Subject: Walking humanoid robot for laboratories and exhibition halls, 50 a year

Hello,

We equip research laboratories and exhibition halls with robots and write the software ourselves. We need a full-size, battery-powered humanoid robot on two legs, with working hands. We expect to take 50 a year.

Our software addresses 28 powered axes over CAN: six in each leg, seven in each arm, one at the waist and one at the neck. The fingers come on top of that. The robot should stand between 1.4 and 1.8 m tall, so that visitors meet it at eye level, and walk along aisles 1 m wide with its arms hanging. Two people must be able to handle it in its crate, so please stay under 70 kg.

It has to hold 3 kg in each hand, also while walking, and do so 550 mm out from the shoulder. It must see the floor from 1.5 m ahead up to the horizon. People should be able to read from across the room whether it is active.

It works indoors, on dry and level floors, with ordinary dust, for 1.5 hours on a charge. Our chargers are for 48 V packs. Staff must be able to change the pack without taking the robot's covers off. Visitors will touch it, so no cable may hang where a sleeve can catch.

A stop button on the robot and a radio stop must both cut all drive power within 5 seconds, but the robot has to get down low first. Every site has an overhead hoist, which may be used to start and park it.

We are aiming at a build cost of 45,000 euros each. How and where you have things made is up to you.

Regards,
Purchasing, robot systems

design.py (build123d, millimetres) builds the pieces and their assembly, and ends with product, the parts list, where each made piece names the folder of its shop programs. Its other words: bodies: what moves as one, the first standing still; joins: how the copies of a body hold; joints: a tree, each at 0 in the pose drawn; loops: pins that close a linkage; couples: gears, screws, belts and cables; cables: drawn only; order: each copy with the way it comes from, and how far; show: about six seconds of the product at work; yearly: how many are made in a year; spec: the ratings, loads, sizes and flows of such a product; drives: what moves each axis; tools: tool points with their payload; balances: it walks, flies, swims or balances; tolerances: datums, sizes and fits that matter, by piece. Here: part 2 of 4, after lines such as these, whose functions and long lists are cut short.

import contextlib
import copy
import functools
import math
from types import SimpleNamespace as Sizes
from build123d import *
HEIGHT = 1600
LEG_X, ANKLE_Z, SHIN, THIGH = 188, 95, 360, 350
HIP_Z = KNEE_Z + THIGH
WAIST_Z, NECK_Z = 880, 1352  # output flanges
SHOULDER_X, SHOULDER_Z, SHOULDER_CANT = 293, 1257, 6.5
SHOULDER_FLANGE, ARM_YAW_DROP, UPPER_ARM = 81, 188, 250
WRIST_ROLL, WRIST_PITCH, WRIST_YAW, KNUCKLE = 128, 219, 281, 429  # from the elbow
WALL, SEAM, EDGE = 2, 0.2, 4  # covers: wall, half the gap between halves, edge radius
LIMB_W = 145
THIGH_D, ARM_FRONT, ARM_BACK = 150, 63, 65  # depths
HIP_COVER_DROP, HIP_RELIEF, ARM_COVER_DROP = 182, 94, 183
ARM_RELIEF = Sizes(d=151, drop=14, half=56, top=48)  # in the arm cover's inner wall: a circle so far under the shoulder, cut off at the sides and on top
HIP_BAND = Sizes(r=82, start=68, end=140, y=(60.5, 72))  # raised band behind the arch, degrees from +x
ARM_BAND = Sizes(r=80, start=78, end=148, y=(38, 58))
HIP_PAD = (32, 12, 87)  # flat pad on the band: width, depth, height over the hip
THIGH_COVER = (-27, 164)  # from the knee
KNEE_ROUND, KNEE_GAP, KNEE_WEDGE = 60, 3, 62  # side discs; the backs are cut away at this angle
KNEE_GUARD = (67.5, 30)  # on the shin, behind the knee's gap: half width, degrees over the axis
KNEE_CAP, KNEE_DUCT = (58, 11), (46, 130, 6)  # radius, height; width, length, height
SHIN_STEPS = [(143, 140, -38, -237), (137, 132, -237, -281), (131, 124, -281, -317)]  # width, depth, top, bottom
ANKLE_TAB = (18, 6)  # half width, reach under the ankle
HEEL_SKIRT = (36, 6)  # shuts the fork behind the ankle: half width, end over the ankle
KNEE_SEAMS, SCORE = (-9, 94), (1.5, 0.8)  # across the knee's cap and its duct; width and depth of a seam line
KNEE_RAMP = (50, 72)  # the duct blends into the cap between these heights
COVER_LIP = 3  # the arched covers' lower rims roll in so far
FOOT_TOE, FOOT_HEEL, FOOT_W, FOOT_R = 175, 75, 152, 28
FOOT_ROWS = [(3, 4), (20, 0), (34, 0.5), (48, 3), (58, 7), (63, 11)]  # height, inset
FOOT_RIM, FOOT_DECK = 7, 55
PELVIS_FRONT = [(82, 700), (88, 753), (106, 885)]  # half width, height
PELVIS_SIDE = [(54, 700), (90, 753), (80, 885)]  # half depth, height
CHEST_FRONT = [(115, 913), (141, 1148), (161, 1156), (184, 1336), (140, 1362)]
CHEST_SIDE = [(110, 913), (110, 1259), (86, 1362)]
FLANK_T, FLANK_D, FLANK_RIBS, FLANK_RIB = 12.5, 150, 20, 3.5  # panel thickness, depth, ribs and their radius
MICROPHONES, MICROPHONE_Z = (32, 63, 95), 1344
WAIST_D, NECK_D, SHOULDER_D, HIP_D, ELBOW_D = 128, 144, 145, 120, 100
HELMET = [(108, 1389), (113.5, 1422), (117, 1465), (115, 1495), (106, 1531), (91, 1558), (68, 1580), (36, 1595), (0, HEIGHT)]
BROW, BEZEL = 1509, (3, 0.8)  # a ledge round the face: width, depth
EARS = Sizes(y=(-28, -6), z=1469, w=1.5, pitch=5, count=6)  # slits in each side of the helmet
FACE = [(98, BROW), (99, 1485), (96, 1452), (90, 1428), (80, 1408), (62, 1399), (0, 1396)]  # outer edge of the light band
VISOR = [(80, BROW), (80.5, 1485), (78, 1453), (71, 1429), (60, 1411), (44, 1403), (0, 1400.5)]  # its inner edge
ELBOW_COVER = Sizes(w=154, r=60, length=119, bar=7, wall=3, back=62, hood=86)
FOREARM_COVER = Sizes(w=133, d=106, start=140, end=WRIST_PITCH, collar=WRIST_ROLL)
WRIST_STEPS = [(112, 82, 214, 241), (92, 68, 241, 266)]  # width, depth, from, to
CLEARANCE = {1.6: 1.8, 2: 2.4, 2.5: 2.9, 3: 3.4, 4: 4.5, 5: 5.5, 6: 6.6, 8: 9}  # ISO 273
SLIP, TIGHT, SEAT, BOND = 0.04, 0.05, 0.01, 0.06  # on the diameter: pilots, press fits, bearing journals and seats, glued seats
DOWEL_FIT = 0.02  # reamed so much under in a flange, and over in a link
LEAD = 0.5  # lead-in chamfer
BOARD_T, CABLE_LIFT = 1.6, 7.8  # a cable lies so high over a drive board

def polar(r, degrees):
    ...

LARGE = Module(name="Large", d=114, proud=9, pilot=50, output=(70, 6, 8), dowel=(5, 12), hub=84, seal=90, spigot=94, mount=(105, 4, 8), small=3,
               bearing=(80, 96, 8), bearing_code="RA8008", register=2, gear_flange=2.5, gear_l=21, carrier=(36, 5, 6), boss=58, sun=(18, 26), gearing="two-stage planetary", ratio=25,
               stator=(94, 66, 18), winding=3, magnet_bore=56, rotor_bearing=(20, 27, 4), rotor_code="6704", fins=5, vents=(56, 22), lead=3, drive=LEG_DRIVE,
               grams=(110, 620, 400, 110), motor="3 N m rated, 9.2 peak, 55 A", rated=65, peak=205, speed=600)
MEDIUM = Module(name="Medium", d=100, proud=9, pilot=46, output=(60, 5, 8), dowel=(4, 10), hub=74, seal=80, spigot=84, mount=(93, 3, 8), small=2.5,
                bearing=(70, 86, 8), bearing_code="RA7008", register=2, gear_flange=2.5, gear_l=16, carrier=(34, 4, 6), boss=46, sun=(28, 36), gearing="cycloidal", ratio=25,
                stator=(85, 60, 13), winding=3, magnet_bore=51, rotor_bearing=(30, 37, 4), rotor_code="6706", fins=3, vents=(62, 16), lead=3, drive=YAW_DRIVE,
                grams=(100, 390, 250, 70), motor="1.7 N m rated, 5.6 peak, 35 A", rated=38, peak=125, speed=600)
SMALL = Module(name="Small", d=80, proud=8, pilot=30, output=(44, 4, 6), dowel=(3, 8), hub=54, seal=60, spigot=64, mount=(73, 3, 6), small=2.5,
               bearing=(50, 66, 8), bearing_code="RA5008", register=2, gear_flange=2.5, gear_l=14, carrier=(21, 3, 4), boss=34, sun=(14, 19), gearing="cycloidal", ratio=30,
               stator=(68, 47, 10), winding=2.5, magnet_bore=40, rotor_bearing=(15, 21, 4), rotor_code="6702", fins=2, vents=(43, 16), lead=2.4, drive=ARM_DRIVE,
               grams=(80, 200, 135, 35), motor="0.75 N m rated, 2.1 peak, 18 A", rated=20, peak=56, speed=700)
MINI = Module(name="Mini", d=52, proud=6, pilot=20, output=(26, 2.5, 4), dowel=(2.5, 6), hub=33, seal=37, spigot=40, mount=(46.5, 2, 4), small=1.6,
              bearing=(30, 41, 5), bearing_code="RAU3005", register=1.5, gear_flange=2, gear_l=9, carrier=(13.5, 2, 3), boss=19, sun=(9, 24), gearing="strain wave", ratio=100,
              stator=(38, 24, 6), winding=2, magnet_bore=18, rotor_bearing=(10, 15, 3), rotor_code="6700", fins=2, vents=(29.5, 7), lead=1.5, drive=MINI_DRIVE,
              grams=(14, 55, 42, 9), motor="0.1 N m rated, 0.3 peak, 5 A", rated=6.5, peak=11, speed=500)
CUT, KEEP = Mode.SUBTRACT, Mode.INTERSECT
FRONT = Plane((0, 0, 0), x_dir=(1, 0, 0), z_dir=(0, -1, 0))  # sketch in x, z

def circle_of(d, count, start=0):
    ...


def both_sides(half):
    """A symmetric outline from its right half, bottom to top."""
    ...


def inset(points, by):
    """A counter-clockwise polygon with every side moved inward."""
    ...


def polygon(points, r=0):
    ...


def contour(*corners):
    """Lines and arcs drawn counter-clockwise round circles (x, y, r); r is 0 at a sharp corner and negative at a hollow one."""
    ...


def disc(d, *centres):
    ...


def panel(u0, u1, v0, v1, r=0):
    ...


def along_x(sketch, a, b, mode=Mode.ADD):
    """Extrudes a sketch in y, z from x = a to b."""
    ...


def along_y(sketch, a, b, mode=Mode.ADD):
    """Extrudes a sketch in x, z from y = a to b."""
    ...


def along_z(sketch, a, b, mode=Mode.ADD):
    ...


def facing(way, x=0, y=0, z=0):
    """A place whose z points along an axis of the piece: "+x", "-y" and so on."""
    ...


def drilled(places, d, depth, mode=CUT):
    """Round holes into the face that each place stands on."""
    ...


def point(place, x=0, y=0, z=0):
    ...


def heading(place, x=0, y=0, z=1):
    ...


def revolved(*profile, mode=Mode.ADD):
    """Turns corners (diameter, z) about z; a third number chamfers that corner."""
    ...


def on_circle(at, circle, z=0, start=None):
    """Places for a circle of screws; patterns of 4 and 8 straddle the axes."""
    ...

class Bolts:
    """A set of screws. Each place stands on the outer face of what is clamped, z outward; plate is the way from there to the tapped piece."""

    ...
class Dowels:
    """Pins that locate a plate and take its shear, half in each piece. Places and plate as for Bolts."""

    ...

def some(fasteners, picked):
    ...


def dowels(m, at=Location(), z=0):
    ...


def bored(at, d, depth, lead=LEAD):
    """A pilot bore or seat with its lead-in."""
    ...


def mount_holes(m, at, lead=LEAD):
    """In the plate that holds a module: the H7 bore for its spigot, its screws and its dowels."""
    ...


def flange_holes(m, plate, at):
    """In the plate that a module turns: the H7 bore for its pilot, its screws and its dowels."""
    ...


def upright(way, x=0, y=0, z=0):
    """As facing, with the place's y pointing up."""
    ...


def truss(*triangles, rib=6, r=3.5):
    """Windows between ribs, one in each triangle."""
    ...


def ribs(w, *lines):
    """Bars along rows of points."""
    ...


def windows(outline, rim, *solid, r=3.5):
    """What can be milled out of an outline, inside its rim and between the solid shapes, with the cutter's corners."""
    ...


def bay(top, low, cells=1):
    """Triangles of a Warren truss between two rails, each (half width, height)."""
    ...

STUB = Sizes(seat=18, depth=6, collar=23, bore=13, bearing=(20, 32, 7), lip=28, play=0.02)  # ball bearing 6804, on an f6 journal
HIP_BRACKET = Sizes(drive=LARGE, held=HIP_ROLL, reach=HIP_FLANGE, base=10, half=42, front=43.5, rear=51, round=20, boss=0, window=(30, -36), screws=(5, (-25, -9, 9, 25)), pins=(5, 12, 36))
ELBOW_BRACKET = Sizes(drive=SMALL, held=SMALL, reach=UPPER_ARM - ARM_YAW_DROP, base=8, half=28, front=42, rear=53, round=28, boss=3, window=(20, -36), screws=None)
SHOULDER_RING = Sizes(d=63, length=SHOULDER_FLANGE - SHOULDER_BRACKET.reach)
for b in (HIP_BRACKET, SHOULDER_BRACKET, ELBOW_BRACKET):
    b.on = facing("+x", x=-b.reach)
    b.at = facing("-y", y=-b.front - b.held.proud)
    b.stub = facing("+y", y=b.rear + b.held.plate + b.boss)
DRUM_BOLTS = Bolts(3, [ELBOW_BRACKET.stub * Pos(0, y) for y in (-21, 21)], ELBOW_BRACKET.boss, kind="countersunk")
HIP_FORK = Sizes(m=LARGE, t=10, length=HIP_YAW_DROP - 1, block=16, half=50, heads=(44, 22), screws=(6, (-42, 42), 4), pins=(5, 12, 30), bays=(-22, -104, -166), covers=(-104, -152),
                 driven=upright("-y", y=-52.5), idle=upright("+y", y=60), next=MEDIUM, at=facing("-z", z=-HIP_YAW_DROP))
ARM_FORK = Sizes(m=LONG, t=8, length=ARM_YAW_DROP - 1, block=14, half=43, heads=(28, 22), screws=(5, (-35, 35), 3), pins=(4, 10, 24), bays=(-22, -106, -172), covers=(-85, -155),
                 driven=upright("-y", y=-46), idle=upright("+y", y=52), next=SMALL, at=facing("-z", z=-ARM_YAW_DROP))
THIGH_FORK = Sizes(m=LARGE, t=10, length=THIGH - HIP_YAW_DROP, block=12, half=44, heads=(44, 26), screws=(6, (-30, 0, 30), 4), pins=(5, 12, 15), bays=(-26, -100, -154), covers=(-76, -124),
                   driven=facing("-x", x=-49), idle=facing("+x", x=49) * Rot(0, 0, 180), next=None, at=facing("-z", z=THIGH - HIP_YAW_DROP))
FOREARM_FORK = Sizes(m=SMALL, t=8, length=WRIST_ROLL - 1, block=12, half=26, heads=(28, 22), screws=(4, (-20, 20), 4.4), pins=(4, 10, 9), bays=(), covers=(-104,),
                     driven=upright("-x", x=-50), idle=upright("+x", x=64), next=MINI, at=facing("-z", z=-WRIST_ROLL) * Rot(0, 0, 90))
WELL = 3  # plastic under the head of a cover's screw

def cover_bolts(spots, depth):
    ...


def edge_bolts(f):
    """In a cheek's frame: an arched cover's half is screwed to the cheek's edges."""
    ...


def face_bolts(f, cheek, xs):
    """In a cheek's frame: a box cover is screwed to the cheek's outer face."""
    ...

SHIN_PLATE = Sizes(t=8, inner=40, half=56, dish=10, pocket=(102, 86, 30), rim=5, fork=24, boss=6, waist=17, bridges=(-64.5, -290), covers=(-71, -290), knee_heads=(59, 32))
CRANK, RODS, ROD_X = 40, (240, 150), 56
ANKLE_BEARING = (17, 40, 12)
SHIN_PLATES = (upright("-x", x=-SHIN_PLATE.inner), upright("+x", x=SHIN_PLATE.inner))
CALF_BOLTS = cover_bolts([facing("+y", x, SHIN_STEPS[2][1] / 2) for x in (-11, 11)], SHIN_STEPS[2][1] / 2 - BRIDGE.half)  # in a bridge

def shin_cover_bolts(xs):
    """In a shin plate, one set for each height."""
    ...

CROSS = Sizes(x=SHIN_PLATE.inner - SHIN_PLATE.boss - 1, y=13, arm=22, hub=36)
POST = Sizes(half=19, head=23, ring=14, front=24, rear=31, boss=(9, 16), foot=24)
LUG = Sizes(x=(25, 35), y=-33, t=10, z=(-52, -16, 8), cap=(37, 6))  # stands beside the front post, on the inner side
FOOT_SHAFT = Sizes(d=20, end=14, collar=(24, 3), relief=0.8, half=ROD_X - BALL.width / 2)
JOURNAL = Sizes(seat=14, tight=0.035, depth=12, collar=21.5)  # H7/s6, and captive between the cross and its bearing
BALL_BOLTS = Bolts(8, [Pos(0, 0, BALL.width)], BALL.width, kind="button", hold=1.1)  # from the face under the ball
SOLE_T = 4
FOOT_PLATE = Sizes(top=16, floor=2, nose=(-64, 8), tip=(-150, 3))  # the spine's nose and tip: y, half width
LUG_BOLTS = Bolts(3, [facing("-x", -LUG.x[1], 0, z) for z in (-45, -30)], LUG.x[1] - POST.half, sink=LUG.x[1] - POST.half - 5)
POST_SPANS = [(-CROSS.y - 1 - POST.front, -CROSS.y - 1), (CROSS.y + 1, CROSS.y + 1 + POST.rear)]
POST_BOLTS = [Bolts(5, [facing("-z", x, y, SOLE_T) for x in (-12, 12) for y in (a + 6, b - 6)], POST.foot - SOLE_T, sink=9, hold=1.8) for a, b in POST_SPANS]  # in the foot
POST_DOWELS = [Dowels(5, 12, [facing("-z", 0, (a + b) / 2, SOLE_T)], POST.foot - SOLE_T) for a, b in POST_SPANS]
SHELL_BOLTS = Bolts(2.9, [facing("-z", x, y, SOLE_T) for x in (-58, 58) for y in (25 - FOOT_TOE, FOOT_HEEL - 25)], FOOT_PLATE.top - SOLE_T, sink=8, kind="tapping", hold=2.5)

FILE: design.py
def make_ankle_journal():
    seat, journal, top = JOURNAL.seat + JOURNAL.tight, ANKLE_BEARING[0] + SEAT, 1 + ANKLE_BEARING[2]
    with BuildPart() as pin:
        revolved((0, -JOURNAL.depth), (seat, -JOURNAL.depth, LEAD), (seat, 0), (JOURNAL.collar, 0), (JOURNAL.collar, 1), (journal, 1), (journal, top, LEAD), (0, top))
    return pin.part


def make_ankle_post(rear):
    """In the ankle's frame."""
    way, inner, low = 2 * rear - 1, CROSS.y + 1, POST.foot - ANKLE_Z
    outer, foot = inner + (POST.rear if rear else POST.front), [(-POST.half, low, 0), (POST.half, low, 0)]
    window = panel(-10, 10, low + 18, -26, 6)
    with BuildPart() as post:
        along_y(contour((0, 0, POST.half), *foot), *POST_SPANS[rear])
        along_y(contour((0, 0, POST.head), (-POST.half - 8, -20, -8), *foot, (POST.half + 8, -20, -8)), *sorted((way * inner, way * (inner + POST.ring))))
        seat = facing("-y" if rear else "+y", y=way * inner)
        bored(seat, ANKLE_BEARING[1] - SEAT, ANKLE_BEARING[2])
        drilled([seat], ANKLE_BEARING[1] - 6, ANKLE_BEARING[2] + 1)
        if rear:
            depth, reach = POST.boss
            along_y(contour((0, 0, POST.half), (-POST.half, -reach, 0), (POST.half, -reach, 0)), outer, outer + depth)
            bored(facing("+x", POST.half, CRANK), FOOT_SHAFT.d, 2 * POST.half, 1)
            along_y(window, inner, outer, CUT)
        else:
            along_y(window, -inner, 6 - outer, CUT)
            along_y(contour((0, 2, 11), (0, -6, 11)), -outer, 1 - outer, CUT)
            drilled([facing("-y", y=-outer)], 3.2, POST.front)
            for turn in (0, 180):
                LUG_BOLTS.tap(Pos(0, LUG.y) * Rot(0, 0, turn))
        POST_BOLTS[rear].tap(Pos(0, 0, -ANKLE_Z))
        POST_DOWELS[rear].seat(Pos(0, 0, -ANKLE_Z))
    return post.part


def make_ankle_lug():
    (near, far), (low, step, top), (cap, t) = LUG.x, LUG.z, LUG.cap
    with BuildPart() as lug:
        along_y(polygon([(-far, low), (-POST.half, low), (-POST.half, step - 8), (-near, step), (-near, top), (-cap, top), (-cap, top - t), (-far, top - t)]), -LUG.t / 2, LUG.t / 2)
        LUG_BOLTS.clear()
    return lug.part


def make_foot_shaft():
    f, d, half, seat = FOOT_SHAFT, FOOT_SHAFT.d + TIGHT, FOOT_SHAFT.half, POST.half
    collar, t = f.collar
    with BuildPart() as shaft:
        revolved((0, -half), (f.end, -half, LEAD), (f.d - 0.5, -seat - t), (d, -seat), (d, seat), (collar, seat), (collar, seat + t), (f.end, half, LEAD), (0, half))
        fillet(shaft.edges().filter_by(GeomType.CIRCLE).filter_by_position(Axis.Z, seat - 0.1, seat + 0.1).sort_by(SortBy.RADIUS)[0], f.relief)
        for way, z in (("+z", half), ("-z", -half)):
            BALL_BOLTS.tap(facing(way, z=z))
    return shaft.part


def make_foot_plate():
    """A deep spine runs under both posts and on to the toe: it takes the bending of push-off."""
    p, half, toe, heel = FOOT_PLATE, FOOT_W / 2, -FOOT_TOE, FOOT_HEEL
    (front, _), (_, rear), (nose, neck), (tip, end) = *POST_SPANS, p.nose, p.tip
    side = [(POST.half - 3, front, 3), (POST.half - 3, rear - 1, 3)]
    spine = contour((0, tip, end), (neck + 20, nose, -20), *side, *((-x, y, r) for x, y, r in side[::-1]), (-neck - 20, nose, -20))
    braces = ribs(4, *([(x * half, -72), (0, -28), (x * 58, toe + 25)] for x in (-1, 1)), [(0, tip), (0, toe)], [(-half, -22), (half, -22)], [(-half, 24), (half, 24)], [(0, rear), (0, heel)])
    pads = [contour((*tuple(b.position)[:2], 6), (1.3 * b.position.X, b.position.Y + math.copysign(16, b.position.Y), 16)) for b in SHELL_BOLTS.places]
    with BuildPart() as plate:
        along_z(foot_outline(7), SOLE_T, p.top)
        along_z(windows(foot_outline(7), 3.5, *braces, spine, *pads, r=4.5), SOLE_T + p.floor, p.top, CUT)
        along_z(spine, p.top, POST.foot)
        for holes in (*POST_BOLTS, *POST_DOWELS, SHELL_BOLTS):
            holes.clear()
    return plate.part


def make_sole():
    with BuildPart() as sole:
        along_z(foot_outline(7), 0, SOLE_T)
        for bolts, d in ((POST_BOLTS[0], 9.5), (POST_BOLTS[1], 9.5), (SHELL_BOLTS, 8)):  # the screws come out through it
            along_z(disc(d, *((p.position.X, p.position.Y) for p in bolts.places)), 0, SOLE_T, CUT)
    return sole.part


# The wrist, in the forearm's frame; the same pieces serve both arms.
WRIST_BASE = Sizes(x=46, y=20, t=6.5)
LINK_T = 5
PITCH_AT = facing("+x", MINI.d / 2 + 1, 0, -WRIST_PITCH)
YAW_AT = facing("-y", 0, -22, -WRIST_YAW)
BOX_BOLTS = cover_bolts([facing("-z", x, y, -FOREARM_COVER.start - WALL) for x in (-42.5, 42.5) for y in (-13, 13)], FOREARM_COVER.start + WALL - WRIST_ROLL - WRIST_BASE.t)
STEP_BOLTS = cover_bolts([facing("+x", WRIST_STEPS[1][0] / 2, y, -254) for y in (-9, 7)], WRIST_STEPS[1][0] / 2 - PITCH_AT.position.X - LINK_T)
TANG = Sizes(half=21, tongue=15, end=324)
TANG_BOLTS = Bolts(4, [facing("+y", x, 38, -317) for x in (-10, 10)], 38 - YAW_AT.position.Y, sink=32.5 - YAW_AT.position.Y, hold=1.1)


def make_wrist_bracket():
    b, x = WRIST_BASE, PITCH_AT.position.X
    top, neck = -WRIST_ROLL, -WRIST_PITCH + 38
    with BuildPart() as bracket:
        along_z(panel(-b.x, b.x, -b.y, b.y), top - b.t, top)
        along_x(contour((b.y, top, 0), (-b.y, top, 0), (-b.y - 11, neck, -11), (0, -WRIST_PITCH, MINI.d / 2 + 1), (b.y + 11, neck, -11)), x + MINI.face, x - 1)
        mount_holes(MINI, PITCH_AT)
        flange_holes(MINI, b.t, FOREARM_FORK.at)
        BOX_BOLTS.tap(through=b.t)
    return bracket.part


def make_wrist_link():
    x, y, r = PITCH_AT.position.X, YAW_AT.position.Y + 1, MINI.d / 2 + 0.5
    top, low = -WRIST_PITCH - r - 2.5, WALL + 0.5 - WRIST_STEPS[1][3]
    with BuildPart() as link:
        along_x(contour((0, -WRIST_PITCH, 17), (y, top, 0), (y, low, 0), (14, low + 3, 3)), x, x + LINK_T)
        along_y(contour((0, -WRIST_YAW, r), (r, top, 0), (8, top - 3, 3)) + panel(r, x, low, top), y, y + MINI.plate)
        flange_holes(MINI, LINK_T, PITCH_AT)
        mount_holes(MINI, YAW_AT, lead=0)
        STEP_BOLTS.tap(through=LINK_T)
    return link.part


def tang_outline(grow=0):
    t = TANG
    return contour((0, -WRIST_YAW, t.half + grow), (3 - t.tongue, 3 - t.end, 3 + grow), (t.tongue - 3, 3 - t.end, 3 + grow))


def make_hand_tang():
    y = YAW_AT.position.Y
    with BuildPart() as tang:
        along_y(tang_outline(), y - LINK_T, y)
        flange_holes(MINI, LINK_T, YAW_AT)
        TANG_BOLTS.tap(through=LINK_T)
    return tang.part


# ---------------------------------------------------------------- Pelvis and torso frames
HIP = Pos(LEG_X, 0, HIP_Z)
SHOULDER = Pos(SHOULDER_X, 0, SHOULDER_Z) * Rot(0, -SHOULDER_CANT, 0)
HIP_MOUNT = Sizes(inner=70, t=12, half=62, deck=13, vents=(8, 100, (-5, 45)))  # vents: diameter, x, degrees under the front
DECK_Z = WAIST_Z - HIP_MOUNT.deck / 2
KEEL_Z = 2 * HIP_Z - DECK_Z
HIP_AT = HIP * HIP_BRACKET.on
WAIST_AT = facing("-z", z=WAIST_Z)
NECK_AT = Pos(0, 0, NECK_Z)
SHOULDER_AT = facing("+x", x=-SHOULDER_FLANGE)  # in the shoulder's frame
DECK_BOLTS = Bolts(6, [facing("+x", HIP_MOUNT.inner + HIP_MOUNT.t, y, z) for z in (DECK_Z, KEEL_Z) for y in (-53, -30, 30, 53)], HIP_MOUNT.t)
DECK_DOWELS = Dowels(5, 12, [facing("+x", HIP_MOUNT.inner + HIP_MOUNT.t, y, z) for z in (DECK_Z, KEEL_Z) for y in (-41.5, 41.5)], HIP_MOUNT.t)
TORSO_Y, TORSO_T = 75, 5  # inner face and thickness of the front and rear plates
COLUMN = Sizes(low=916, t=12, half=100)
SHOULDER_MOUNT = Sizes(x=-152, t=10, half=75, screws=62)
NECK_DECK = Sizes(t=10, half=114, hoist=127, boss=20)  # the bosses bring the seats of two DIN 580 M8 eye bolts up to the skin
SHELF_T = 8
SHELVES = [(989, 106), (1117, 118)]  # height of the middle, half width
TORSO_OUTLINE = [(99, COLUMN.low + 3, 3), (141, 1136, -11), (152, 1170, 5), (152, 1190, 5), (138, 1310, 6), (108, NECK_Z - 6, 5)]  # corners and their radii
BATTERY = Sizes(w=120, h=110, front=-70, ear=17, z=SHELVES[0][0] + SHELF_T / 2)
DOCK = Sizes(w=44, h=24, back=-48, nose=(30, 12, 10), z=BATTERY.z + BATTERY.h - 12)  # in a notch of the pack, which so goes in one way up only
FANS, FAN = [(x, 1190) for x in (-68, 68)], Sizes(side=60, t=15, holes=50)
SPEAKER, STOP_Z = Sizes(d=40, t=14, z=1165, holes=50), 1235
POWER_BOARD = Sizes(w=150, h=90, r=3, z=1240, holes=(140, 80), stand=15, pegs=[(-46.4, -19), (53.6, -19)])  # pegs: of the legs' fuse holders
TRAY = Sizes(w=184, h=100, t=4, holes=(170, 80))  # outside the front plate: the board comes out on it through a window
COMPUTERS = [Sizes(name="Motion computer", x=-60, w=100, d=110, h=34), Sizes(name="Perception computer", x=60, w=100, d=110, h=42)]


def through_torso(m, spots):
    """Screws through both torso plates into the edges of what lies between them."""
    return Bolts(m, [facing(way, x, sign * (TORSO_Y + TORSO_T), z) for way, sign in (("-y", -1), ("+y", 1)) for x, z in spots], TORSO_T, sink=0)


COLUMN_BOLTS = through_torso(6, [(x, COLUMN.low + COLUMN.t / 2) for x in (-80, -55, 55, 80)])
SHELF_BOLTS = [through_torso(4, [(x, z) for x in (6 - half, half - 6)]) for z, half in SHELVES]
NECK_BOLTS = through_torso(5, [(x, NECK_Z - 1 - NECK_DECK.t / 2) for x in (-98, 98)])
SHOULDER_SPOTS = [point(SHOULDER, SHOULDER_MOUNT.x, 0, z) for z in (-SHOULDER_MOUNT.screws, SHOULDER_MOUNT.screws)]
SHOULDER_BOLTS = [through_torso(6, [(sign * p.X, p.Z) for p in SHOULDER_SPOTS]) for sign in (1, -1)]
BACK_Y = CHEST_SIDE[0][0]
BATTERY_BOLTS = Bolts(5, [facing("+y", x, BACK_Y, BATTERY.z + BATTERY.h / 2) for x in (-BATTERY.w / 2 - 9, BATTERY.w / 2 + 9)], BACK_Y - TORSO_Y - TORSO_T, sink=BACK_Y - TORSO_Y - 2 * TORSO_T, hold=1)
DOCK_BOLTS = Bolts(4, [facing("-y", x, -TORSO_Y - TORSO_T, DOCK.z) for x in (-15, 15)], TORSO_T, sink=0, hold=1.2)
FAN_BOLTS = Bolts(4, [facing("+y", x + s * FAN.holes / 2, TORSO_Y + TORSO_T + FAN.t, z + s * FAN.holes / 2) for x, z in FANS for s in (-1, 1)], FAN.t, sink=0, hold=1.2)
SPEAKER_BOLTS = Bolts(3, [facing("+y", s * SPEAKER.holes / 2, TORSO_Y + TORSO_T + 3, SPEAKER.z) for s in (-1, 1)], 3, sink=0)
POWER_SPOTS = [(x * POWER_BOARD.holes[0] / 2, y * POWER_BOARD.holes[1] / 2) for x in (-1, 1) for y in (-1, 1)]
POWER_AT = upright("+y", 0, POWER_BOARD.stand - TORSO_Y - TORSO_T, POWER_BOARD.z)
POWER_PLUGS = {"battery": (0, -35), "left leg": (-50, -36), "right leg": (50, -36), "waist": (27, -36), "perception computer": (-27, -36), "motion computer": (36, -10), "radio": (-64, -14),
               "left arm": (-62, 10), "right arm": (62, 10), "neck": (14, 36), "light": (-14, 36), "left fan": (-44, 36), "right fan": (44, 36), "stop": (0, 22)}
POWER_BOLTS = Bolts(3, [POWER_AT * Pos(x, y, BOARD_T) for x, y in POWER_SPOTS], BOARD_T + POWER_BOARD.stand, sink=0, hold=1.1)
TRAY_BOLTS = Bolts(4, [facing("-y", x * TRAY.holes[0] / 2, -TORSO_Y - TORSO_T - TRAY.t, POWER_BOARD.z + z * TRAY.holes[1] / 2) for x in (-1, 1) for z in (-1, 1)], TRAY.t, sink=0, hold=1)
IMU, RADIO = Sizes(w=40, d=30, h=14, x=0, y=-52), Sizes(w=56, d=36, h=18, x=0, y=50)  # under the lower shelf


def shelf_bolts(k, unit, y=0, pairs=((-1, -1), (1, 1), (-1, 1), (1, -1))):
    return Bolts(3, [facing("-z", unit.x + i * (unit.w / 2 - 5), y + j * (unit.d / 2 - 5), SHELVES[k][0] - SHELF_T / 2) for i, j in pairs], SHELF_T)


def hung_bolts(unit):
    """Down through the lower shelf into a unit that hangs under it."""
    return Bolts(3, [Pos(unit.x + i * (unit.w / 2 - 5), unit.y, SHELVES[0][0] + SHELF_T / 2) for i in (-1, 1)], SHELF_T)


def chest_bolts(way):
    """The front (-1) or rear (1) half of the chest is screwed to the neck deck, beside the helmet, and to the waist column, which is turned to reach these screws."""
    top, low = CHEST_FRONT[-1][1], CHEST_FRONT[0][1]
    return [cover_bolts([Pos(x, way * 60, top) for x in (-108, 108)], top - NECK_Z + 1),
            Bolts(3, [facing("-z", x, way * 45, low) for x in (-92, 92)], COLUMN.low - low, kind="countersunk")]


def pelvis_bolts(way):
    low = PELVIS_FRONT[0][1]
    return cover_bolts([facing("-z", x, way * 35, low) for x in (-48, 48)], KEEL_Z - HIP_MOUNT.deck / 2 - low)


def make_hip_mount():
    h, centre, face = HIP_MOUNT, (0, HIP_Z), HIP_AT.position.X + LARGE.face
    with BuildPart() as mount:
        along_x(panel(-h.half, h.half, KEEL_Z - 8, DECK_Z + 8, 3), h.inner, h.inner + h.t)
        along_x(disc(HIP_D, centre), h.inner + h.t, face + LARGE.plate)
        along_x(disc(LARGE.d + 1, centre), h.inner, face, CUT)
        d, x, angles = h.vents
        drilled([Pos(x, 0, HIP_Z) * Rot(turn, 0, 0) * facing("-y", y=-HIP_D / 2) for a in angles for turn in (a, 180 - a)], d, 4)
        mount_holes(LARGE, HIP_AT)
        DECK_BOLTS.clear()
        DECK_DOWELS.clear()
    return mount.part


def make_pelvis_plate(deck):
    h, z = HIP_MOUNT, DECK_Z if deck else KEEL_Z
    outline = panel(-h.inner, h.inner, -h.half, h.half, 2)
    solid = [panel(x * (h.inner - 17), x * h.inner, y * 24, y * h.half) for x in (-1, 1) for y in (-1, 1)] + ribs(12 if deck else 5, *([(-60, y), (60, -y)] for y in (-42, 42)))
    solid.append(disc(MEDIUM.hub) if deck else disc(12, *((p.position.X, p.position.Y) for way in (-1, 1) for p in pelvis_bolts(way).places)))
    with BuildPart() as plate:
        along_z(outline - windows(outline, 6, *solid, r=4.5), z - h.deck / 2, z + h.deck / 2)
        if deck:
            flange_holes(MEDIUM, h.deck, WAIST_AT)
        else:
            for way in (-1, 1):
                pelvis_bolts(way).tap()
        for turn in (0, 180):
            some(DECK_BOLTS, slice(4) if deck else slice(4, 8)).tap(Rot(0, 0, turn))
            some(DECK_DOWELS, slice(2) if deck else slice(2, 4)).seat(Rot(0, 0, turn))
    return plate.part


def make_waist_column():
    c, seat = COLUMN, WAIST_Z - MEDIUM.face
    outline, corners = panel(-c.half, c.half, -TORSO_Y, TORSO_Y, 3), [(x, y) for x in (-1, 1) for y in (-1, 1)]
    solid = [panel(x * 48, x * c.half, y * (TORSO_Y - 18), y * TORSO_Y) for x, y in corners] + [disc(14, *((x * 93, y * 45) for x, y in corners))]
    with BuildPart() as column:
        along_z(disc(WAIST_D), WAIST_Z + 1, c.low)
        along_z(outline - windows(outline, 5, disc(WAIST_D + 4), panel(-49, 49, -TORSO_Y, TORSO_Y), *ribs(6, [(-c.half, 0), (c.half, 0)]), *solid, r=4.5), c.low, c.low + c.t)
        along_z(disc(WAIST_D - 6), seat, c.low + c.t, CUT)
        mount_holes(MEDIUM, WAIST_AT)
        drilled([Rot(0, 0, a) * facing("-y", y=-WAIST_D / 2, z=c.low - 10) for a in (-45, 45, 135, 225)], 5.5, 4)  # vents
        COLUMN_BOLTS.tap()
        for way in (-1, 1):
            chest_bolts(way)[1].tap(through=c.t)
    return column.part


def make_shoulder_housing():
    s, face = SHOULDER_MOUNT, SMALL.face - SHOULDER_FLANGE
    with BuildPart() as housing:
        along_x(disc(SHOULDER_D), s.x + s.t / 2, face + SMALL.plate)
        fillet(housing.faces().sort_by(Axis.X)[-1].edges(), 6)
        along_x(panel(-TORSO_Y, TORSO_Y, -s.half, s.half, 3), s.x - s.t / 2, s.x + s.t / 2)
        along_x(disc(SHOULDER_D - 4), s.x - s.t / 2, face, CUT)
        along_x(disc(SHOULDER_D - 9) - disc(SMALL.d + 2), face, face + SMALL.plate - 3, CUT)
        mount_holes(SMALL, SHOULDER_AT)
        SHOULDER_BOLTS[0].tap(SHOULDER.inverse())
    return housing.part

def make_neck_deck():
    top, half = NECK_Z - 1, NECK_DECK.half
    low = top - NECK_DECK.t
    outline, corners = panel(-half, half, -TORSO_Y, TORSO_Y, 3), [(x, y) for x in (-1, 1) for y in (-1, 1)]
    solid = [disc(MINI.d + 10), *(panel(x * 91, x * half, y * 54, y * TORSO_Y) for x, y in corners), *(panel(x * 100, x * (NECK_DECK.hoist + NECK_DECK.boss / 2), -TORSO_Y, TORSO_Y) for x in (-1, 1))]  # solid under the eye bolts
    ear, eyes, skin = [(half + 8, -22, -8), (NECK_DECK.hoist, 0, NECK_DECK.boss / 2 + 1), (half + 8, 22, -8)], circle_of(2 * NECK_DECK.hoist, 2), CHEST_FRONT[-1][1]
    side = [(half - 3, 3 - TORSO_Y, 3), *ear, (half - 3, TORSO_Y - 3, 3)]
    with BuildPart() as deck:
        along_z(contour(*side, *((-x, -y, r) for x, y, r in side)) - windows(outline, 5, *solid, *ribs(5, *([(-100, y), (100, -y)] for y in (-68, 68))), r=4.5), low, top)
        along_z(disc(MINI.d + 1), low, NECK_Z + MINI.face, CUT)
        mount_holes(MINI, NECK_AT)
        NECK_BOLTS.tap()
        along_z(disc(NECK_DECK.boss, *eyes), top, skin)
        drilled([Pos(x, y, skin) for x, y in eyes], 8, skin - low)
        for way in (-1, 1):
            chest_bolts(way)[0].tap(through=NECK_DECK.t)
    return deck.part


def make_shelf(k):
    z, half = SHELVES[k]
    with BuildPart() as shelf:
        along_z(panel(-half, half, -TORSO_Y, TORSO_Y, 3), z - SHELF_T / 2, z + SHELF_T / 2)
        if k:
            openings = Sketch() + [panel(c.x - 39, c.x + 39, -69, 69, 5) for c in COMPUTERS] + panel(-9, 9, -69, 69, 5)
            for c in COMPUTERS:
                shelf_bolts(1, c).clear()
        else:
            openings = panel(30, half - 12, -69, 69, 5) + panel(12 - half, -30, -69, 69, 5) + panel(-24, 24, -42, 40, 5)
            for unit in (IMU, RADIO):
                hung_bolts(unit).clear()
        along_z(openings, z - SHELF_T, z + SHELF_T, CUT)
        SHELF_BOLTS[k].tap()
    return shelf.part


def make_torso_plate(rear):
    way = 2 * rear - 1
    y0, y1 = sorted((way * TORSO_Y, way * (TORSO_Y + TORSO_T)))
    openings = truss(*bay((96, 985), (91, 930), 3))
    if rear:
        openings += panel(-BATTERY.w / 2 - 1, BATTERY.w / 2 + 1, BATTERY.z - 4, BATTERY.z + BATTERY.h + 4, 3.5) + disc(FAN.side - 3, *FANS) + truss(*bay((112, 1340), (130, 1262), 3))
        openings += panel(-32, 32, 1192, 1256, 5)
        for x in (-1, 1):
            openings += panel(x * 104, x * 134, 1162, 1256, 5) + panel(x * 38, x * 98, 1226, 1256, 5) + panel(x * 32, x * 122, 1126, 1155, 5) + truss([(x * 76, 997), (x * 122, 1110), (x * 76, 1110)])
    else:
        behind_dock = bay((112, 1110), (98, 997), 2)
        behind_dock[1] = [(-42, 1082), (42, 1082), (0, 997)]
        openings += truss(*behind_dock, *bay((128, 1190), (114, 1125), 3), *bay((106, 1338), (122, 1290), 4))
        openings += panel(94, 132, 1196, 1284, 8) + panel(-132, -94, 1196, 1284, 8)
        openings += Pos(0, POWER_BOARD.z) * panel(-POWER_BOARD.w / 2 - 2, POWER_BOARD.w / 2 + 2, -POWER_BOARD.h / 2 - 2, POWER_BOARD.h / 2 + 2, 4)
    with BuildPart() as plate:
        along_y(contour(*TORSO_OUTLINE, *((-x, z, r) for x, z, r in TORSO_OUTLINE[::-1])) - openings, y0, y1)
        for bolts in (COLUMN_BOLTS, *SHELF_BOLTS, NECK_BOLTS, *SHOULDER_BOLTS, *[DOCK_BOLTS] * (not rear)):
            bolts.clear()
        for bolts in (BATTERY_BOLTS, FAN_BOLTS, SPEAKER_BOLTS) if rear else (TRAY_BOLTS,):
            bolts.tap(through=TORSO_T)
    return plate.part


def make_power_tray():
    w, h, face = TRAY.w / 2, TRAY.h / 2, -TORSO_Y - TORSO_T
    with BuildPart() as tray:
        along_y(Pos(0, POWER_BOARD.z) * (panel(-w, w, -h, h, 4) - truss(*bay((66, h - 5), (66, 5 - h)))), face - TRAY.t, face)
        TRAY_BOLTS.clear()
        POWER_BOLTS.tap(through=TRAY.t)
    return tray.part


COLLAR = Sizes(floor=4, top=1396, wall=2)
COLLAR_BOLTS = Bolts(MINI.output[1], on_circle(NECK_AT, MINI.output, COLLAR.floor), COLLAR.floor, sink=0, hold=1.3)
HEAD_BOLTS = Bolts(3, on_circle(NECK_AT, (104, 3, 4), COLLAR.floor + 4, 0), 4, sink=0, hold=1.3)


def make_neck_collar():
    floor = NECK_Z + COLLAR.floor
    with BuildPart() as collar:
        revolved((MINI.pilot, NECK_Z, LEAD), (NECK_D, NECK_Z, 1), (NECK_D, COLLAR.top, LEAD), (NECK_D - 2 * COLLAR.wall, COLLAR.top, LEAD), (NECK_D - 2 * COLLAR.wall, floor), (MINI.pilot, floor))
        COLLAR_BOLTS.clear()
        drilled(dowels(MINI, NECK_AT, COLLAR.floor), MINI.dowel[0] + DOWEL_FIT, COLLAR.floor)
        drilled(on_circle(NECK_AT, (72, 0, 8), COLLAR.floor), 22, COLLAR.floor)
        HEAD_BOLTS.tap(through=COLLAR.floor)
    return collar.part


# ---------------------------------------------------------------- Skin: each body with a wall taken off is the room inside it
@functools.cache
def arch_body(depth, drop, wall=0):
    r = LIMB_W / 2 - wall
    with BuildPart() as body:
        along_y(contour((0, 0, r), (-r, wall - drop, 0), (r, wall - drop, 0)), wall - depth / 2, depth / 2 - wall)
        faces = body.faces().sort_by(Axis.Y)
        fillet(faces[0].edges() + faces[-1].edges() + body.edges().filter_by(Axis.Y).group_by(Axis.Z)[0], EDGE + 1 - wall)
    return body.part


def arch_band(band):
    with BuildPart() as body:
        along_y(disc(2 * band.r) - disc(LIMB_W - WALL), *band.y)
        along_y(polygon([(0, 0), *(polar(2 * band.r, a) for a in (band.start, (band.start + band.end) / 2, band.end))]), *band.y, KEEP)
        fillet(body.edges().filter_by(GeomType.CIRCLE).group_by(SortBy.RADIUS)[-1], 2)
    return body.part


@functools.cache
def thigh_body(wall=0):
    w, d, (low, top) = LIMB_W / 2, THIGH_D / 2, THIGH_COVER
    with BuildPart() as body:
        along_z(panel(wall - w, w - wall, wall - d, d - wall, EDGE - wall), -KNEE_ROUND - 5 - wall, top + wall)
        if not wall:
            fillet(body.faces().sort_by(Axis.Z)[-1].edges(), 1.5)
            rise = math.tan(math.radians(KNEE_WEDGE))
            side = polygon([(-d - 1, low), (0, low), (0, 0), (d + 1, (d + 1) * rise), (d + 1, top + 1), (-d - 1, top + 1)]) + disc(2 * KNEE_ROUND)
            along_x(side, -w - 1, w + 1, KEEP)
        for sketch, height in ((panel(wall - KNEE_DUCT[0] / 2, KNEE_DUCT[0] / 2 - wall, 0, KNEE_DUCT[1] - wall, 12 - wall), KNEE_DUCT[2]), (disc(2 * (KNEE_CAP[0] - wall)), KNEE_CAP[1])):
            along_x(sketch, wall - w - height, wall - w + 1)
            fillet(body.faces().sort_by(Axis.X)[0].edges(), EDGE - wall)
        if not wall:
            duct, cap, half = -w - KNEE_DUCT[2], -w - KNEE_CAP[1], KNEE_DUCT[0] / 2 - EDGE
            along_y(polygon([(duct + 1, KNEE_RAMP[0]), (duct + 1, KNEE_RAMP[1]), (duct, KNEE_RAMP[1]), (cap, KNEE_RAMP[0])]), -half, half)
    return body.part


@functools.cache
def shin_body(wall=0):
    with BuildPart() as body:
        for w, d, top, low in SHIN_STEPS:
            along_z(panel(wall - w / 2, w / 2 - wall, wall - d / 2, d / 2 - wall, EDGE - wall), low + wall, top + wall)
        if wall:
            along_z(panel(wall - w / 2, w / 2 - wall, wall - d / 2, d / 2 - wall, EDGE - wall), -SHIN, low + wall)
        else:
            along_x(disc(2 * (KNEE_ROUND + KNEE_GAP)) + polygon([(0, 0), polar(200, -KNEE_WEDGE), (200, 0)]), -LIMB_W, LIMB_W, CUT)
    return body.part


def foot_outline(by):
    return panel(by - FOOT_W / 2, FOOT_W / 2 - by, by - FOOT_TOE, FOOT_HEEL - by, FOOT_R - by)


@functools.cache
def foot_body(wall=0):
    rows = [Plane.XY.offset(z) * foot_outline(by + wall) for z, by in FOOT_ROWS]
    with BuildPart() as body:
        loft(rows[:2])
        loft(rows[1:])
    return body.part


@functools.cache
def faceted_body(name, wall=0):
    """The chest or the pelvis: a front outline crossed with a side outline."""
    front, side = {"chest": (CHEST_FRONT, CHEST_SIDE), "pelvis": (PELVIS_FRONT, PELVIS_SIDE)}[name]
    with BuildPart() as body:
        along_y(polygon(inset(both_sides(front), wall)), -150, 150)
        along_x(polygon(inset(both_sides(side), wall)), -250, 250, KEEP)
        if not wall:
            fillet(body.edges(), EDGE - 1)
    return body.part


@functools.cache
def helmet_body(wall=0):
    outer = Spline(*HELMET, tangents=[(0.17, 1), (-1, 0)])
    points = [outer @ (k / 12) + (outer % (k / 12)).rotate(Axis.Z, 90) * wall for k in range(13)]
    with BuildPart() as body:
        with BuildSketch(FRONT):
            with BuildLine():
                Spline(*points[:-1], (0, HEIGHT - wall), tangents=[(0.17, 1), (-1, 0)])
                Polyline((0, HEIGHT - wall), (0, points[0].Y), points[0])
            make_face()
        revolve(axis=Axis.Z)
    return body.part.rotate(Axis.Z, 90)


def face_outline(half, grow=0, top=BROW):
    """The U of the face, open to the brow."""
    curve = Spline(*half, tangents=[(0.06, -1), (-1, 0)])
    right = [curve @ (k / 8) + (curve % (k / 8)).rotate(Axis.Z, 90) * grow for k in range(9)]
    right[0] = Vector(right[0].X, top)
    with BuildSketch() as sketch:
        with BuildLine():
            Spline(*right, *((-p.X, p.Y) for p in right[-2::-1]))
            Line(right[0], (-right[0].X, top))
        make_face()
    return sketch.sketch


def flank_place():
    """On the chest's lower flank: z outward, y up the slope."""
    (x0, z0), (x1, z1) = CHEST_FRONT[:2]
    return Pos(x0, 0, z0) * Rot(0, math.degrees(math.atan2(x1 - x0, z1 - z0)), 0) * facing("+x")


FLANK_L = math.dist(*CHEST_FRONT[:2]) - 2
FLANK_PITCH = FLANK_L / FLANK_RIBS


@functools.cache
def flank_body():
    with BuildPart() as body:
        along_z(panel(-FLANK_D / 2, FLANK_D / 2, 1, FLANK_L, 3), 0, FLANK_T)
        along_x(disc(2 * FLANK_RIB + 2, *(((k + 0.5) * FLANK_PITCH + 0.5, FLANK_T - 1.5) for k in range(FLANK_RIBS))), 1 - FLANK_D / 2, FLANK_D / 2 - 1)
    return body.part


@functools.cache
def forearm_body(wall=0):
    c = FOREARM_COVER
    with BuildPart() as body:
        along_z(panel(wall - c.w / 2, c.w / 2 - wall, wall - c.d / 2, c.d / 2 - wall, 3 - wall), -c.end - wall, -c.start - wall)
        if not wall:
            fillet(body.edges().group_by(Axis.Z)[0] + body.edges().group_by(Axis.Z)[-1], 1.5)
    return body.part


@functools.cache
def steps_body(wall=0):
    with BuildPart() as body:
        for w, d, start, end in WRIST_STEPS:
            along_z(panel(wall - w / 2, w / 2 - wall, wall - d / 2, d / 2 - wall, 3 - wall), wall - end, wall - start)
            if not wall:
                fillet(body.faces().sort_by(Axis.Z)[0].outer_wire().edges(), 2)
    return body.part


@functools.cache
def elbow_body():
    c = ELBOW_COVER
    with BuildPart() as body:
        along_x(contour((0, 0, c.r), (-c.r, -c.length, 0), (c.r, -c.length, 0)), -c.w / 2, c.w / 2)
        fillet([e for f in body.faces().filter_by(Axis.X) for e in f.edges() if e.center().Z > 1 - c.length], 2)
        along_z(panel(c.wall - c.w / 2, c.w / 2 - c.wall, c.wall - c.r, c.r - c.wall), -c.length, 0, CUT)
        along_x(polygon([(-c.r - 1, c.bar - c.length), (0, c.bar - c.length), (0, -c.back), (c.r + 1, -c.back), (c.r + 1, c.r + 1), (-c.r - 1, c.r + 1)]), c.wall - c.w / 2, c.w / 2 - c.wall, CUT)
    return body.part


# ---------------------------------------------------------------- Covers, cut from the skin
BOSS_D = 9.5
CREASE_Z = CHEST_SIDE[1][1]


def moved(bolts, place):
    return Bolts(bolts.m, [place * p for p in bolts.places], bolts.plate, bolts.sink, bolts.kind)


def bosses(*sets):
    """A boss from the wall to the frame under each screw."""
    for bolts in sets:
        drilled([p * Pos(0, 0, -1) for p in bolts.places], BOSS_D, bolts.plate - 1, Mode.ADD)
        bolts.clear()


def keep_half(way):
    """The front (-1) or rear (1) half."""
    along_y(panel(-400, 400, -400, 1700), *sorted((way * SEAM, way * 400)), KEEP)


def arch_bolts(f, way):
    return moved(edge_bolts(f), f.driven if way < 0 else f.idle)


def make_arch_cover(hip, way):
    f, depth, drop, band = (HIP_FORK, THIGH_D, HIP_COVER_DROP, HIP_BAND) if hip else (ARM_FORK, 2 * (ARM_BACK if way > 0 else ARM_FRONT), ARM_COVER_DROP, ARM_BAND)
    half, start, end = (abs((f.idle if way > 0 else f.driven).position.Y), 106, 226) if hip else (SHOULDER_RING.d / 2 + 2, 18, 222)
    with BuildPart() as cover:
        add(arch_body(depth, drop))
        if way > 0:
            add(arch_band(band))
            if hip:
                along_z(panel(-HIP_PAD[0] / 2, HIP_PAD[0] / 2, band.y[0] + 1, band.y[0] + HIP_PAD[1] - 1, 4), LIMB_W / 2, HIP_PAD[2])
        add(arch_body(depth, drop, WALL), mode=CUT)
        along_z(panel(COVER_LIP - LIMB_W / 2, LIMB_W / 2 - COVER_LIP, COVER_LIP - depth / 2, depth / 2 - COVER_LIP, EDGE + 1 - COVER_LIP), -drop, EDGE + 1 - drop, CUT)
        along_y(polygon([(0, 0), *(polar(150, start + (end - start) * k / 4) for k in range(5))]), -half, half, CUT)  # the bracket's way
        if hip:
            along_y(panel(-LIMB_W, 6 - LIMB_W / 2, -HIP_RELIEF, 0, 3), -HIP_D / 2 - 2, HIP_D / 2 + 2, CUT)  # passes the hip's stub as the leg rolls in
        else:
            r = ARM_RELIEF
            along_x(disc(r.d, (0, -r.drop)) & panel(-r.half, r.half, -drop, -r.top, 3), -LIMB_W, WALL + 1 - LIMB_W / 2, CUT)  # passes the shoulder housing's rim as the arm rolls in
        keep_half(way)
        bosses(arch_bolts(f, way))
    return cover.part


def thigh_cover_bolts(way):
    f = THIGH_FORK
    return [moved(face_bolts(f, cheek, [way * (f.half - 6) * heading(cheek, 1, 0, 0).Y]), cheek) for cheek in (f.driven, f.idle)]


def make_thigh_cover(way):
    with BuildPart() as cover:
        add(thigh_body())
        add(thigh_body(WALL), mode=CUT)
        with BuildPart(mode=CUT):
            for z in KNEE_SEAMS:
                along_z(panel(-LIMB_W, -LIMB_W / 2 - 1, -THIGH_D, THIGH_D), z - SCORE[0], z)
            add(thigh_body(SCORE[1]), mode=CUT)
        keep_half(way)
        bosses(*thigh_cover_bolts(way))
    return cover.part


def shin_bolts(way):
    """The rear half goes on past the push rods, so its lower screws are at the back."""
    sides = [moved(bolts, plate) for plate in SHIN_PLATES for bolts in shin_cover_bolts([way * 10 * heading(plate, 1, 0, 0).Y])[:1 + (way < 0)]]
    return sides + [moved(CALF_BOLTS, Pos(0, 0, SHIN_PLATE.bridges[1]))] * (way > 0)


def make_shin_cover(way):
    with BuildPart() as cover:
        add(shin_body())
        add(shin_body(WALL), mode=CUT)
        keep_half(way)
        if way < 0:
            (w, _, _, low), (half, reach) = SHIN_STEPS[2], ANKLE_TAB
            tab = panel(-half, half, -SHIN - reach, low + half, half - 4) - panel(-SEAM, half, low - 2 * SEAM, 0)
            for x in (-w / 2, w / 2 - WALL):
                along_x(tab, x, x + WALL)
        else:
            (_, d, _, low), (half, end) = SHIN_STEPS[2], HEEL_SKIRT
            along_y(panel(-half, half, end - SHIN, low + 8, 6), d / 2 - WALL, d / 2)
            along_x(panel(16, CRANK + 6, RODS[1] - SHIN - CRANK, SHIN_STEPS[0][3] + WALL + 1, 4), -LIMB_W, LIMB_W, CUT)  # room for the crank pin
        bosses(*shin_bolts(way))
    return cover.part


def make_knee_guard():
    """Bonded on the shin's front cover; it shuts the gap as the knee bends."""
    (_, d, top, _), (half, over) = SHIN_STEPS[0], KNEE_GUARD
    r, front = KNEE_ROUND + KNEE_GAP, WALL - d / 2
    with BuildPart() as guard:
        arc = (disc(2 * (r + WALL)) - disc(2 * r)) & polygon([(0, 0), polar(2 * r, 180 - over), (-2 * r, 0)])
        along_x(arc + panel(-r - WALL, -r, top - WALL, 0) + panel(front, -r, top - WALL, top) + panel(front, front + WALL, top - 10, top), -half, half)
    return guard.part


def make_foot_shell():
    top, rim = FOOT_ROWS[-1]
    with BuildPart() as shell:
        add(foot_body())
        with BuildPart(mode=CUT):
            add(foot_body(WALL))
            along_z(foot_outline(-1), FOOT_DECK - WALL, top + 1, CUT)
        along_z(foot_outline(rim + FOOT_RIM), FOOT_DECK, top, CUT)
        along_z(foot_outline(-1) - foot_outline(SCORE[1]), FOOT_ROWS[1][0] - SCORE[0] / 2, FOOT_ROWS[1][0] + SCORE[0] / 2, CUT)  # a seam line along the crease
        along_z(panel(-54, 54, -62, FOOT_HEEL - rim - FOOT_RIM - 2, 12), FOOT_PLATE.top, top, CUT)
        along_z(disc(BOSS_D, *((p.position.X, p.position.Y) for p in SHELL_BOLTS.places)), FOOT_PLATE.top, FOOT_DECK - 1)
        SHELL_BOLTS.tap()
    return shell.part


def make_pelvis_cover():
    """The front half; turned round it is the rear half."""
    with BuildPart() as cover:
        add(faceted_body("pelvis"))
        add(faceted_body("pelvis", WALL), mode=CUT)
        along_x(disc(HIP_D + 2, (0, HIP_Z)), -LEG_X, LEG_X, CUT)
        along_z(disc(WAIST_D + 3), WAIST_Z, COLUMN.low, CUT)
        keep_half(-1)
        bosses(pelvis_bolts(-1))
    return cover.part


FLANK_BOLTS = Bolts(2.9, [Pos(x, (k + 1) * FLANK_PITCH + 0.5, FLANK_T + FLANK_RIB) for x in (-60, 60) for k in (3, 17)], FLANK_T + FLANK_RIB, sink=FLANK_T + FLANK_RIB - WELL, kind="tapping", hold=2)
FLANK_VENTS = range(5, 17)


def make_flank_panel():
    with BuildPart() as flank:
        add(flank_body())
        along_z(panel(WALL - FLANK_D / 2, FLANK_D / 2 - WALL, 1 + WALL, FLANK_L - WALL, 2) - disc(BOSS_D + 1, *((p.position.X, p.position.Y) for p in FLANK_BOLTS.places)), 0, FLANK_T - WALL, CUT)
        along_z(Sketch() + [panel(-46, 46, k * FLANK_PITCH - 0.5, k * FLANK_PITCH + 1.5) for k in FLANK_VENTS], 0, 2 * FLANK_T, CUT)
        FLANK_BOLTS.clear()
    return flank.part


@functools.cache
def chest_half(way):
    top, low = CHEST_FRONT[-1][1], CHEST_FRONT[0][1]
    with BuildPart() as half:
        add(faceted_body("chest"))
        with BuildPart(mode=CUT):
            add(faceted_body("chest", WALL))
            along_y(panel(-200, 200, CREASE_Z - WALL, CREASE_Z + WALL), *sorted((way * (BACK_Y - 10), way * 200)), CUT)  # flanges to bond the yoke on
        along_z(disc(WAIST_D + 1), low - 1, COLUMN.low, CUT)
        along_z(disc(NECK_D + 3) + disc(NECK_DECK.boss + 1, *circle_of(2 * NECK_DECK.hoist, 2)), NECK_Z, top + 1, CUT)
        for turn in (Rot(0, 0, 0), Rot(0, 0, 180)):
            drilled([turn * SHOULDER * SHOULDER_AT], SHOULDER_D + 2, 75)
            flank = turn * flank_place()
            drilled([flank * p * Pos(0, 0, -FLANK_BOLTS.plate - 1) for p in FLANK_BOLTS.places], 8, 8, Mode.ADD)
            FLANK_BOLTS.tap(flank)
            extrude(flank * (panel(8, 46, FLANK_VENTS[0] * FLANK_PITCH - 4, FLANK_VENTS[-1] * FLANK_PITCH + 4, 5) + panel(-46, -8, FLANK_VENTS[0] * FLANK_PITCH - 4, FLANK_VENTS[-1] * FLANK_PITCH + 4, 5)), 5, both=True, mode=CUT)
        keep_half(way)
        bosses(*chest_bolts(way))
        if way < 0:
            along_y(disc(3.5, *((s * x, MICROPHONE_Z) for x in MICROPHONES for s in (-1, 1))), -BACK_Y, -TORSO_Y, CUT)
        else:
            along_y(panel(-35, 35, STOP_Z - 21, STOP_Z + 21) - panel(-32, 32, STOP_Z - 18, STOP_Z + 18), TORSO_Y + TORSO_T + 0.3, BACK_Y - 1)  # leads a blow on the stop button to the rear plate
            openings = battery_outline(0.5) + disc(22.3, (0, STOP_Z)) + disc(3, (0, SPEAKER.z), *((x, SPEAKER.z + z) for d, n in ((12, 6), (24, 12)) for x, z in circle_of(d, n)))
            along_y(openings + [panel(x - 26, x + 26, z + 7 * k - 2, z + 7 * k + 2, 1.9) for x, z in FANS for k in range(-3, 4)], TORSO_Y, BACK_Y + 1, CUT)
    return half.part


def make_chest_cover(way, yoke):
    """Each half is printed in two pieces, bonded at the crease"""
    with BuildPart() as cover:
        add(chest_half(way))
        along_z(panel(-200, 200, -200, 200), *((CREASE_Z, HEIGHT) if yoke else (0, CREASE_Z)), KEEP)
    return cover.part


def battery_outline(grow=0):
    half, mid = BATTERY.w / 2 + grow, BATTERY.z + BATTERY.h / 2
    return panel(-half, half, BATTERY.z - grow, BATTERY.z + BATTERY.h + grow, 4) + panel(-half - BATTERY.ear, half + BATTERY.ear, mid - 12 - grow, mid + 12 + grow, 6)


DRUM_X = (-ELBOW_BRACKET.front - SMALL.plate, ELBOW_BRACKET.stub.position.Y)


def make_elbow_drum():
    """In the elbow bracket's frame; the slot passes the bracket's base."""
    b, (near, far) = ELBOW_BRACKET, DRUM_X
    with BuildPart() as drum:
        along_y(disc(ELBOW_D), near, far)
        fillet(drum.edges().filter_by(GeomType.CIRCLE), 1.5)
        along_y(disc(ELBOW_D - 2 * WALL), near, far - b.boss, CUT)
        along_y(disc(STUB.collar + 4), near, far, CUT)
        along_y(panel(-ELBOW_D, -20, -b.half - 0.5, b.half + 0.5), near, far - b.boss, CUT)
        along_y(panel(-ELBOW_D, -20, -b.half - 7, b.half + 7), near, -b.front + 0.5, CUT)
        DRUM_BOLTS.clear()
    return drum.part


def elbow_bolts():
    f = FOREARM_FORK
    return [moved(face_bolts(f, cheek, (6 - f.half, f.half - 6)), cheek) for cheek in (f.driven, f.idle)]


def make_elbow_cover():
    c, f = ELBOW_COVER, FOREARM_FORK
    inner, cheek, drum = c.wall - c.w / 2, f.driven.position.X - f.t, DRUM_X[0] - 2
    fork = panel(cheek - 1, f.idle.position.X + f.t + 1, -f.half - 1, f.half + 1, 1)
    with BuildPart() as cover:
        add(elbow_body())
        along_x(disc(c.hood) - disc(c.hood - 2 * WALL) - panel(-8, 8, -c.hood, 0), inner - 1, drum)  # a hood over the cable, and on past the cheek's edges to the drum
        along_x(panel(-f.heads[0] - 1, f.heads[0] + 1, -c.hood, c.hood), cheek - 0.3, drum, CUT)
        along_z(panel(inner, -inner, c.wall - c.r, c.r - c.wall) - fork, -c.length, WALL - c.length)  # a floor round the fork
        bosses(*elbow_bolts())
    return cover.part


def make_forearm_cover():
    c = FOREARM_COVER
    with BuildPart() as cover:
        add(forearm_body())
        add(forearm_body(WALL), mode=CUT)
        along_z(panel(-37.5, 37.5, -32, 32, 4), -c.start - WALL, -c.start, CUT)
        along_z(disc(c.d - 0.4) - disc(c.d - 2 * WALL), -c.start, -c.collar)
        drilled([p * Pos(0, 0, -WALL) for p in BOX_BOLTS.places], BOSS_D, BOX_BOLTS.plate - WALL, Mode.ADD)
        BOX_BOLTS.clear()
    return cover.part


def make_wrist_steps():
    _, d, _, end = WRIST_STEPS[1]
    with BuildPart() as steps:
        add(steps_body())
        add(steps_body(WALL), mode=CUT)
        for w, depth, _, low in WRIST_STEPS:  # a seam line round each step
            along_z(panel(-w, w, -depth, depth) - panel(SCORE[1] - w / 2, w / 2 - SCORE[1], SCORE[1] - depth / 2, depth / 2 - SCORE[1], 3 - SCORE[1]), 8 - low, 8 - low + SCORE[0], CUT)
        along_z(panel(-28.5, 28.5, WALL - d / 2, d / 2 - WALL - 1, 1), -end, WALL - end, CUT)
        bosses(STEP_BOLTS)
    return steps.part


# ---------------------------------------------------------------- Head
HEAD_FRAME = Sizes(y=(36, 42), posts=[(-93, 1403), (93, 1403), (-52, 1535), (52, 1535)])
CAMERA = Sizes(w=90, h=25, d=25, y=-68, z=1468, holes=45, tilt=25)  # it sees from the horizon down to the hands and the floor a metre ahead
CAMERA_AT = Pos(0, CAMERA.y, CAMERA.z) * Rot(CAMERA.tilt, 0, 0)
LED_BAR = Sizes(x=84, y=-42, z=(1430, 1505), w=10, t=3)
BAND_DEPTHS, VISOR_DEPTHS, LAP = (0.8, WALL + 0.1, 5.4), (5.5, 7.5), 4  # under the helmet's skin
HELMET_BOLTS = Bolts(2.9, [facing("+y", x, 120, z) for x, z in HEAD_FRAME.posts], 120 - HEAD_FRAME.y[0], sink=120 - HEAD_FRAME.y[1] - WELL, kind="tapping", hold=2.3)
CAMERA_BOLTS = Bolts(3, [facing("+y", s * CAMERA.holes / 2, 4, 0) for s in (-1, 1)], 4, sink=0, hold=1.3)

def make_helmet(way):
    low = HELMET[0][1]
    with BuildPart() as helmet:
        add(helmet_body())
        with BuildPart(mode=CUT):
            add(helmet_body(WALL))
            along_z(disc(300), low - 5, low + WALL, CUT)
            along_y(disc(BOSS_D + 1, *HEAD_FRAME.posts), HEAD_FRAME.y[1], 150, CUT)
        along_z(disc(NECK_D + 0.6), low - 1, low + WALL + 1, CUT)
        keep_half(way)
        if way > 0:
            HELMET_BOLTS.clear()
        else:
            along_y(face_outline(FACE), -150, 0, CUT)
            with BuildPart(mode=CUT):
                along_y(face_outline(FACE, BEZEL[0], BROW + BEZEL[0]), -150, -20)
                add(helmet_body(BEZEL[1]), mode=CUT)
            along_x(Sketch() + [Pos(0, EARS.z + k * EARS.pitch) * panel(*EARS.y, 0, EARS.w) for k in range(EARS.count)], -150, 150, CUT)
            with BuildPart():
                for x, z in HEAD_FRAME.posts:
                    along_y(disc(BOSS_D, (x, z)), -20, HEAD_FRAME.y[0])
                    along_y(panel(x, math.copysign(130, x), z - 1.5, z + 1.5), -20, -SEAM)
                add(helmet_body(1), mode=KEEP)
            HELMET_BOLTS.tap()
    return helmet.part


def make_light_band():
    face, flange, back = BAND_DEPTHS
    with BuildPart() as band:
        for outer, depth, top in ((-0.2, face, BROW - 0.2), (LAP, flange, BROW + LAP)):
            with BuildPart():
                add(helmet_body(depth))
                along_y(face_outline(FACE, outer, top) - face_outline(VISOR, 0, BROW + 10), -150, 0, KEEP)
        add(helmet_body(back), mode=CUT)
    return band.part


def make_visor():
    with BuildPart() as visor:
        add(helmet_body(VISOR_DEPTHS[0]))
        add(helmet_body(VISOR_DEPTHS[1]), mode=CUT)
        along_y(face_outline(VISOR, LAP, BROW + LAP + 2), -150, 0, KEEP)
    return visor.part


def make_head_frame():
    floor, (y0, y1), c, led = NECK_Z + COLLAR.floor, HEAD_FRAME.y, CAMERA, LED_BAR
    (x0, z0), (x1, z1) = HEAD_FRAME.posts[1::2]
    with BuildPart() as frame:
        along_z(disc(116) - disc(70), floor, floor + 4)
        along_y(contour((24, floor + 2, 0), (36, z0 - 5, 0), (x0, z0, 5), (x1, z1, 8), (-x1, z1, 8), (-x0, z0, 5), (-36, z0 - 5, 0), (-24, floor + 2, 0))
                - truss(*bay((70, c.z - 16), (82, z0 + 4)), r=2) - [polygon([(s * 3, c.z + 19), (s * 58, c.z + 19), (s * 45, z1 - 7), (s * 3, z1 - 7)], 4) for s in (-1, 1)], y0, y1)
        for x in (-36, 36):
            along_x(polygon([(y0 + 1, c.z - 16), (y0 + 1, c.z + 16), *(tuple(point(CAMERA_AT, 0, 1, z))[1:] for z in (8, -8))]), x - 1.5, x + 1.5)
            along_y(panel(x, math.copysign(led.x, x), c.z - 8, c.z + 8), led.y, led.y + 3)
            along_y(panel(math.copysign(led.x, x) - led.w / 2, math.copysign(led.x, x) + led.w / 2, *led.z), led.y, led.y + 3)
        for x in (-16, 16):  # gussets
            along_x(polygon([(y1 - 1, floor + 1), (y1 + 13, floor + 1), (y1 + 13, floor + 4), (y1 - 1, z0 + 4)]), x - 2, x + 2)
        extrude(CAMERA_AT * facing("+y") * panel(-38, 38, -10, 10), 4)
        along_y(disc(CLEARANCE[3], *HEAD_FRAME.posts), y0, y1, CUT)
        HEAD_BOLTS.clear()
        CAMERA_BOLTS.clear(CAMERA_AT)
    return frame.part


# ---------------------------------------------------------------- Hand, in the forearm's frame
PALM = Sizes(x=(-23, 22), half=38, start=310, full=335, neck=31, hood=(-31.5, 294), cuff=(1.5, 10), room=(326, 407.5), lid=2)
FINGER = Sizes(x=7, pitch=18.6, w=18, r=15, length=59, tip=57, inner=12, gap=5.5, lever=9, crank=10, swing=84)
FINGER_Y = [(k - 1.5) * FINGER.pitch for k in range(4)]
TONGUE_Y, ROCKER_Y, EYE_Y = (-5.2, -0.7), (-0.5, 1.5), (1.8, 5.2)
ANCHOR = polar(FINGER.lever, FINGER.swing / 2 - 90)  # the rocker link's pin on the palm; its pin on the fingertip mirrors it
TIP_PIN = (ANCHOR[0], -ANCHOR[1])
DRIVE_PIN = (-FINGER.crank, FINGER.crank * math.tan(math.radians(FINGER.swing / 2)))
ACTUATOR = Sizes(w=14, t=12, z=(22, 80), tail=76, rod=3.4)  # pinned at both ends, so that its rod takes thrust only
RUN, GLUE = 0.3, 0.2  # the play of a pin in nylon, and the gap where it is glued in
# The thumb's base swings round the palm's edge on two lugs, and its tip bends about a cross pin: together they bring its pad against the index finger's.
THUMB = Sizes(x=(-14, 16), y=(-61, -39), start=346, seam=381, joint=392.5, tip=437, hinge=(-18, -46), knuckle=7.5, lug=6, cheeks=(-10, 22), lead=370.5, swings=(135, 80))
SERVO = Sizes(x=(-5, 18), t=8, h=15, horn=(10, 4, 2))
THUMB_Y = sum(THUMB.y) / 2
LUGS = [(-THUMB.start - THUMB.lug, -THUMB.start), (1 - THUMB.seam, 1 + THUMB.lug - THUMB.seam)]
SERVO_AT = [Pos(*THUMB.hinge, LUGS[0][0] - RUN), facing("+x", THUMB.x[1], THUMB_Y, -THUMB.joint) * Rot(0, 0, -90)]
HORN_TURN = [Rot(0, 0, 90), Rot(0, 0, 0)]
HORN_BOLTS = [Bolts(2, [at * Pos(0, 0, top)], top - SERVO.horn[2], sink=top - SERVO.horn[2] - 1.9) for at, top in zip(SERVO_AT, (THUMB.lug + RUN, THUMB.cheeks[1] - THUMB.x[1]))]
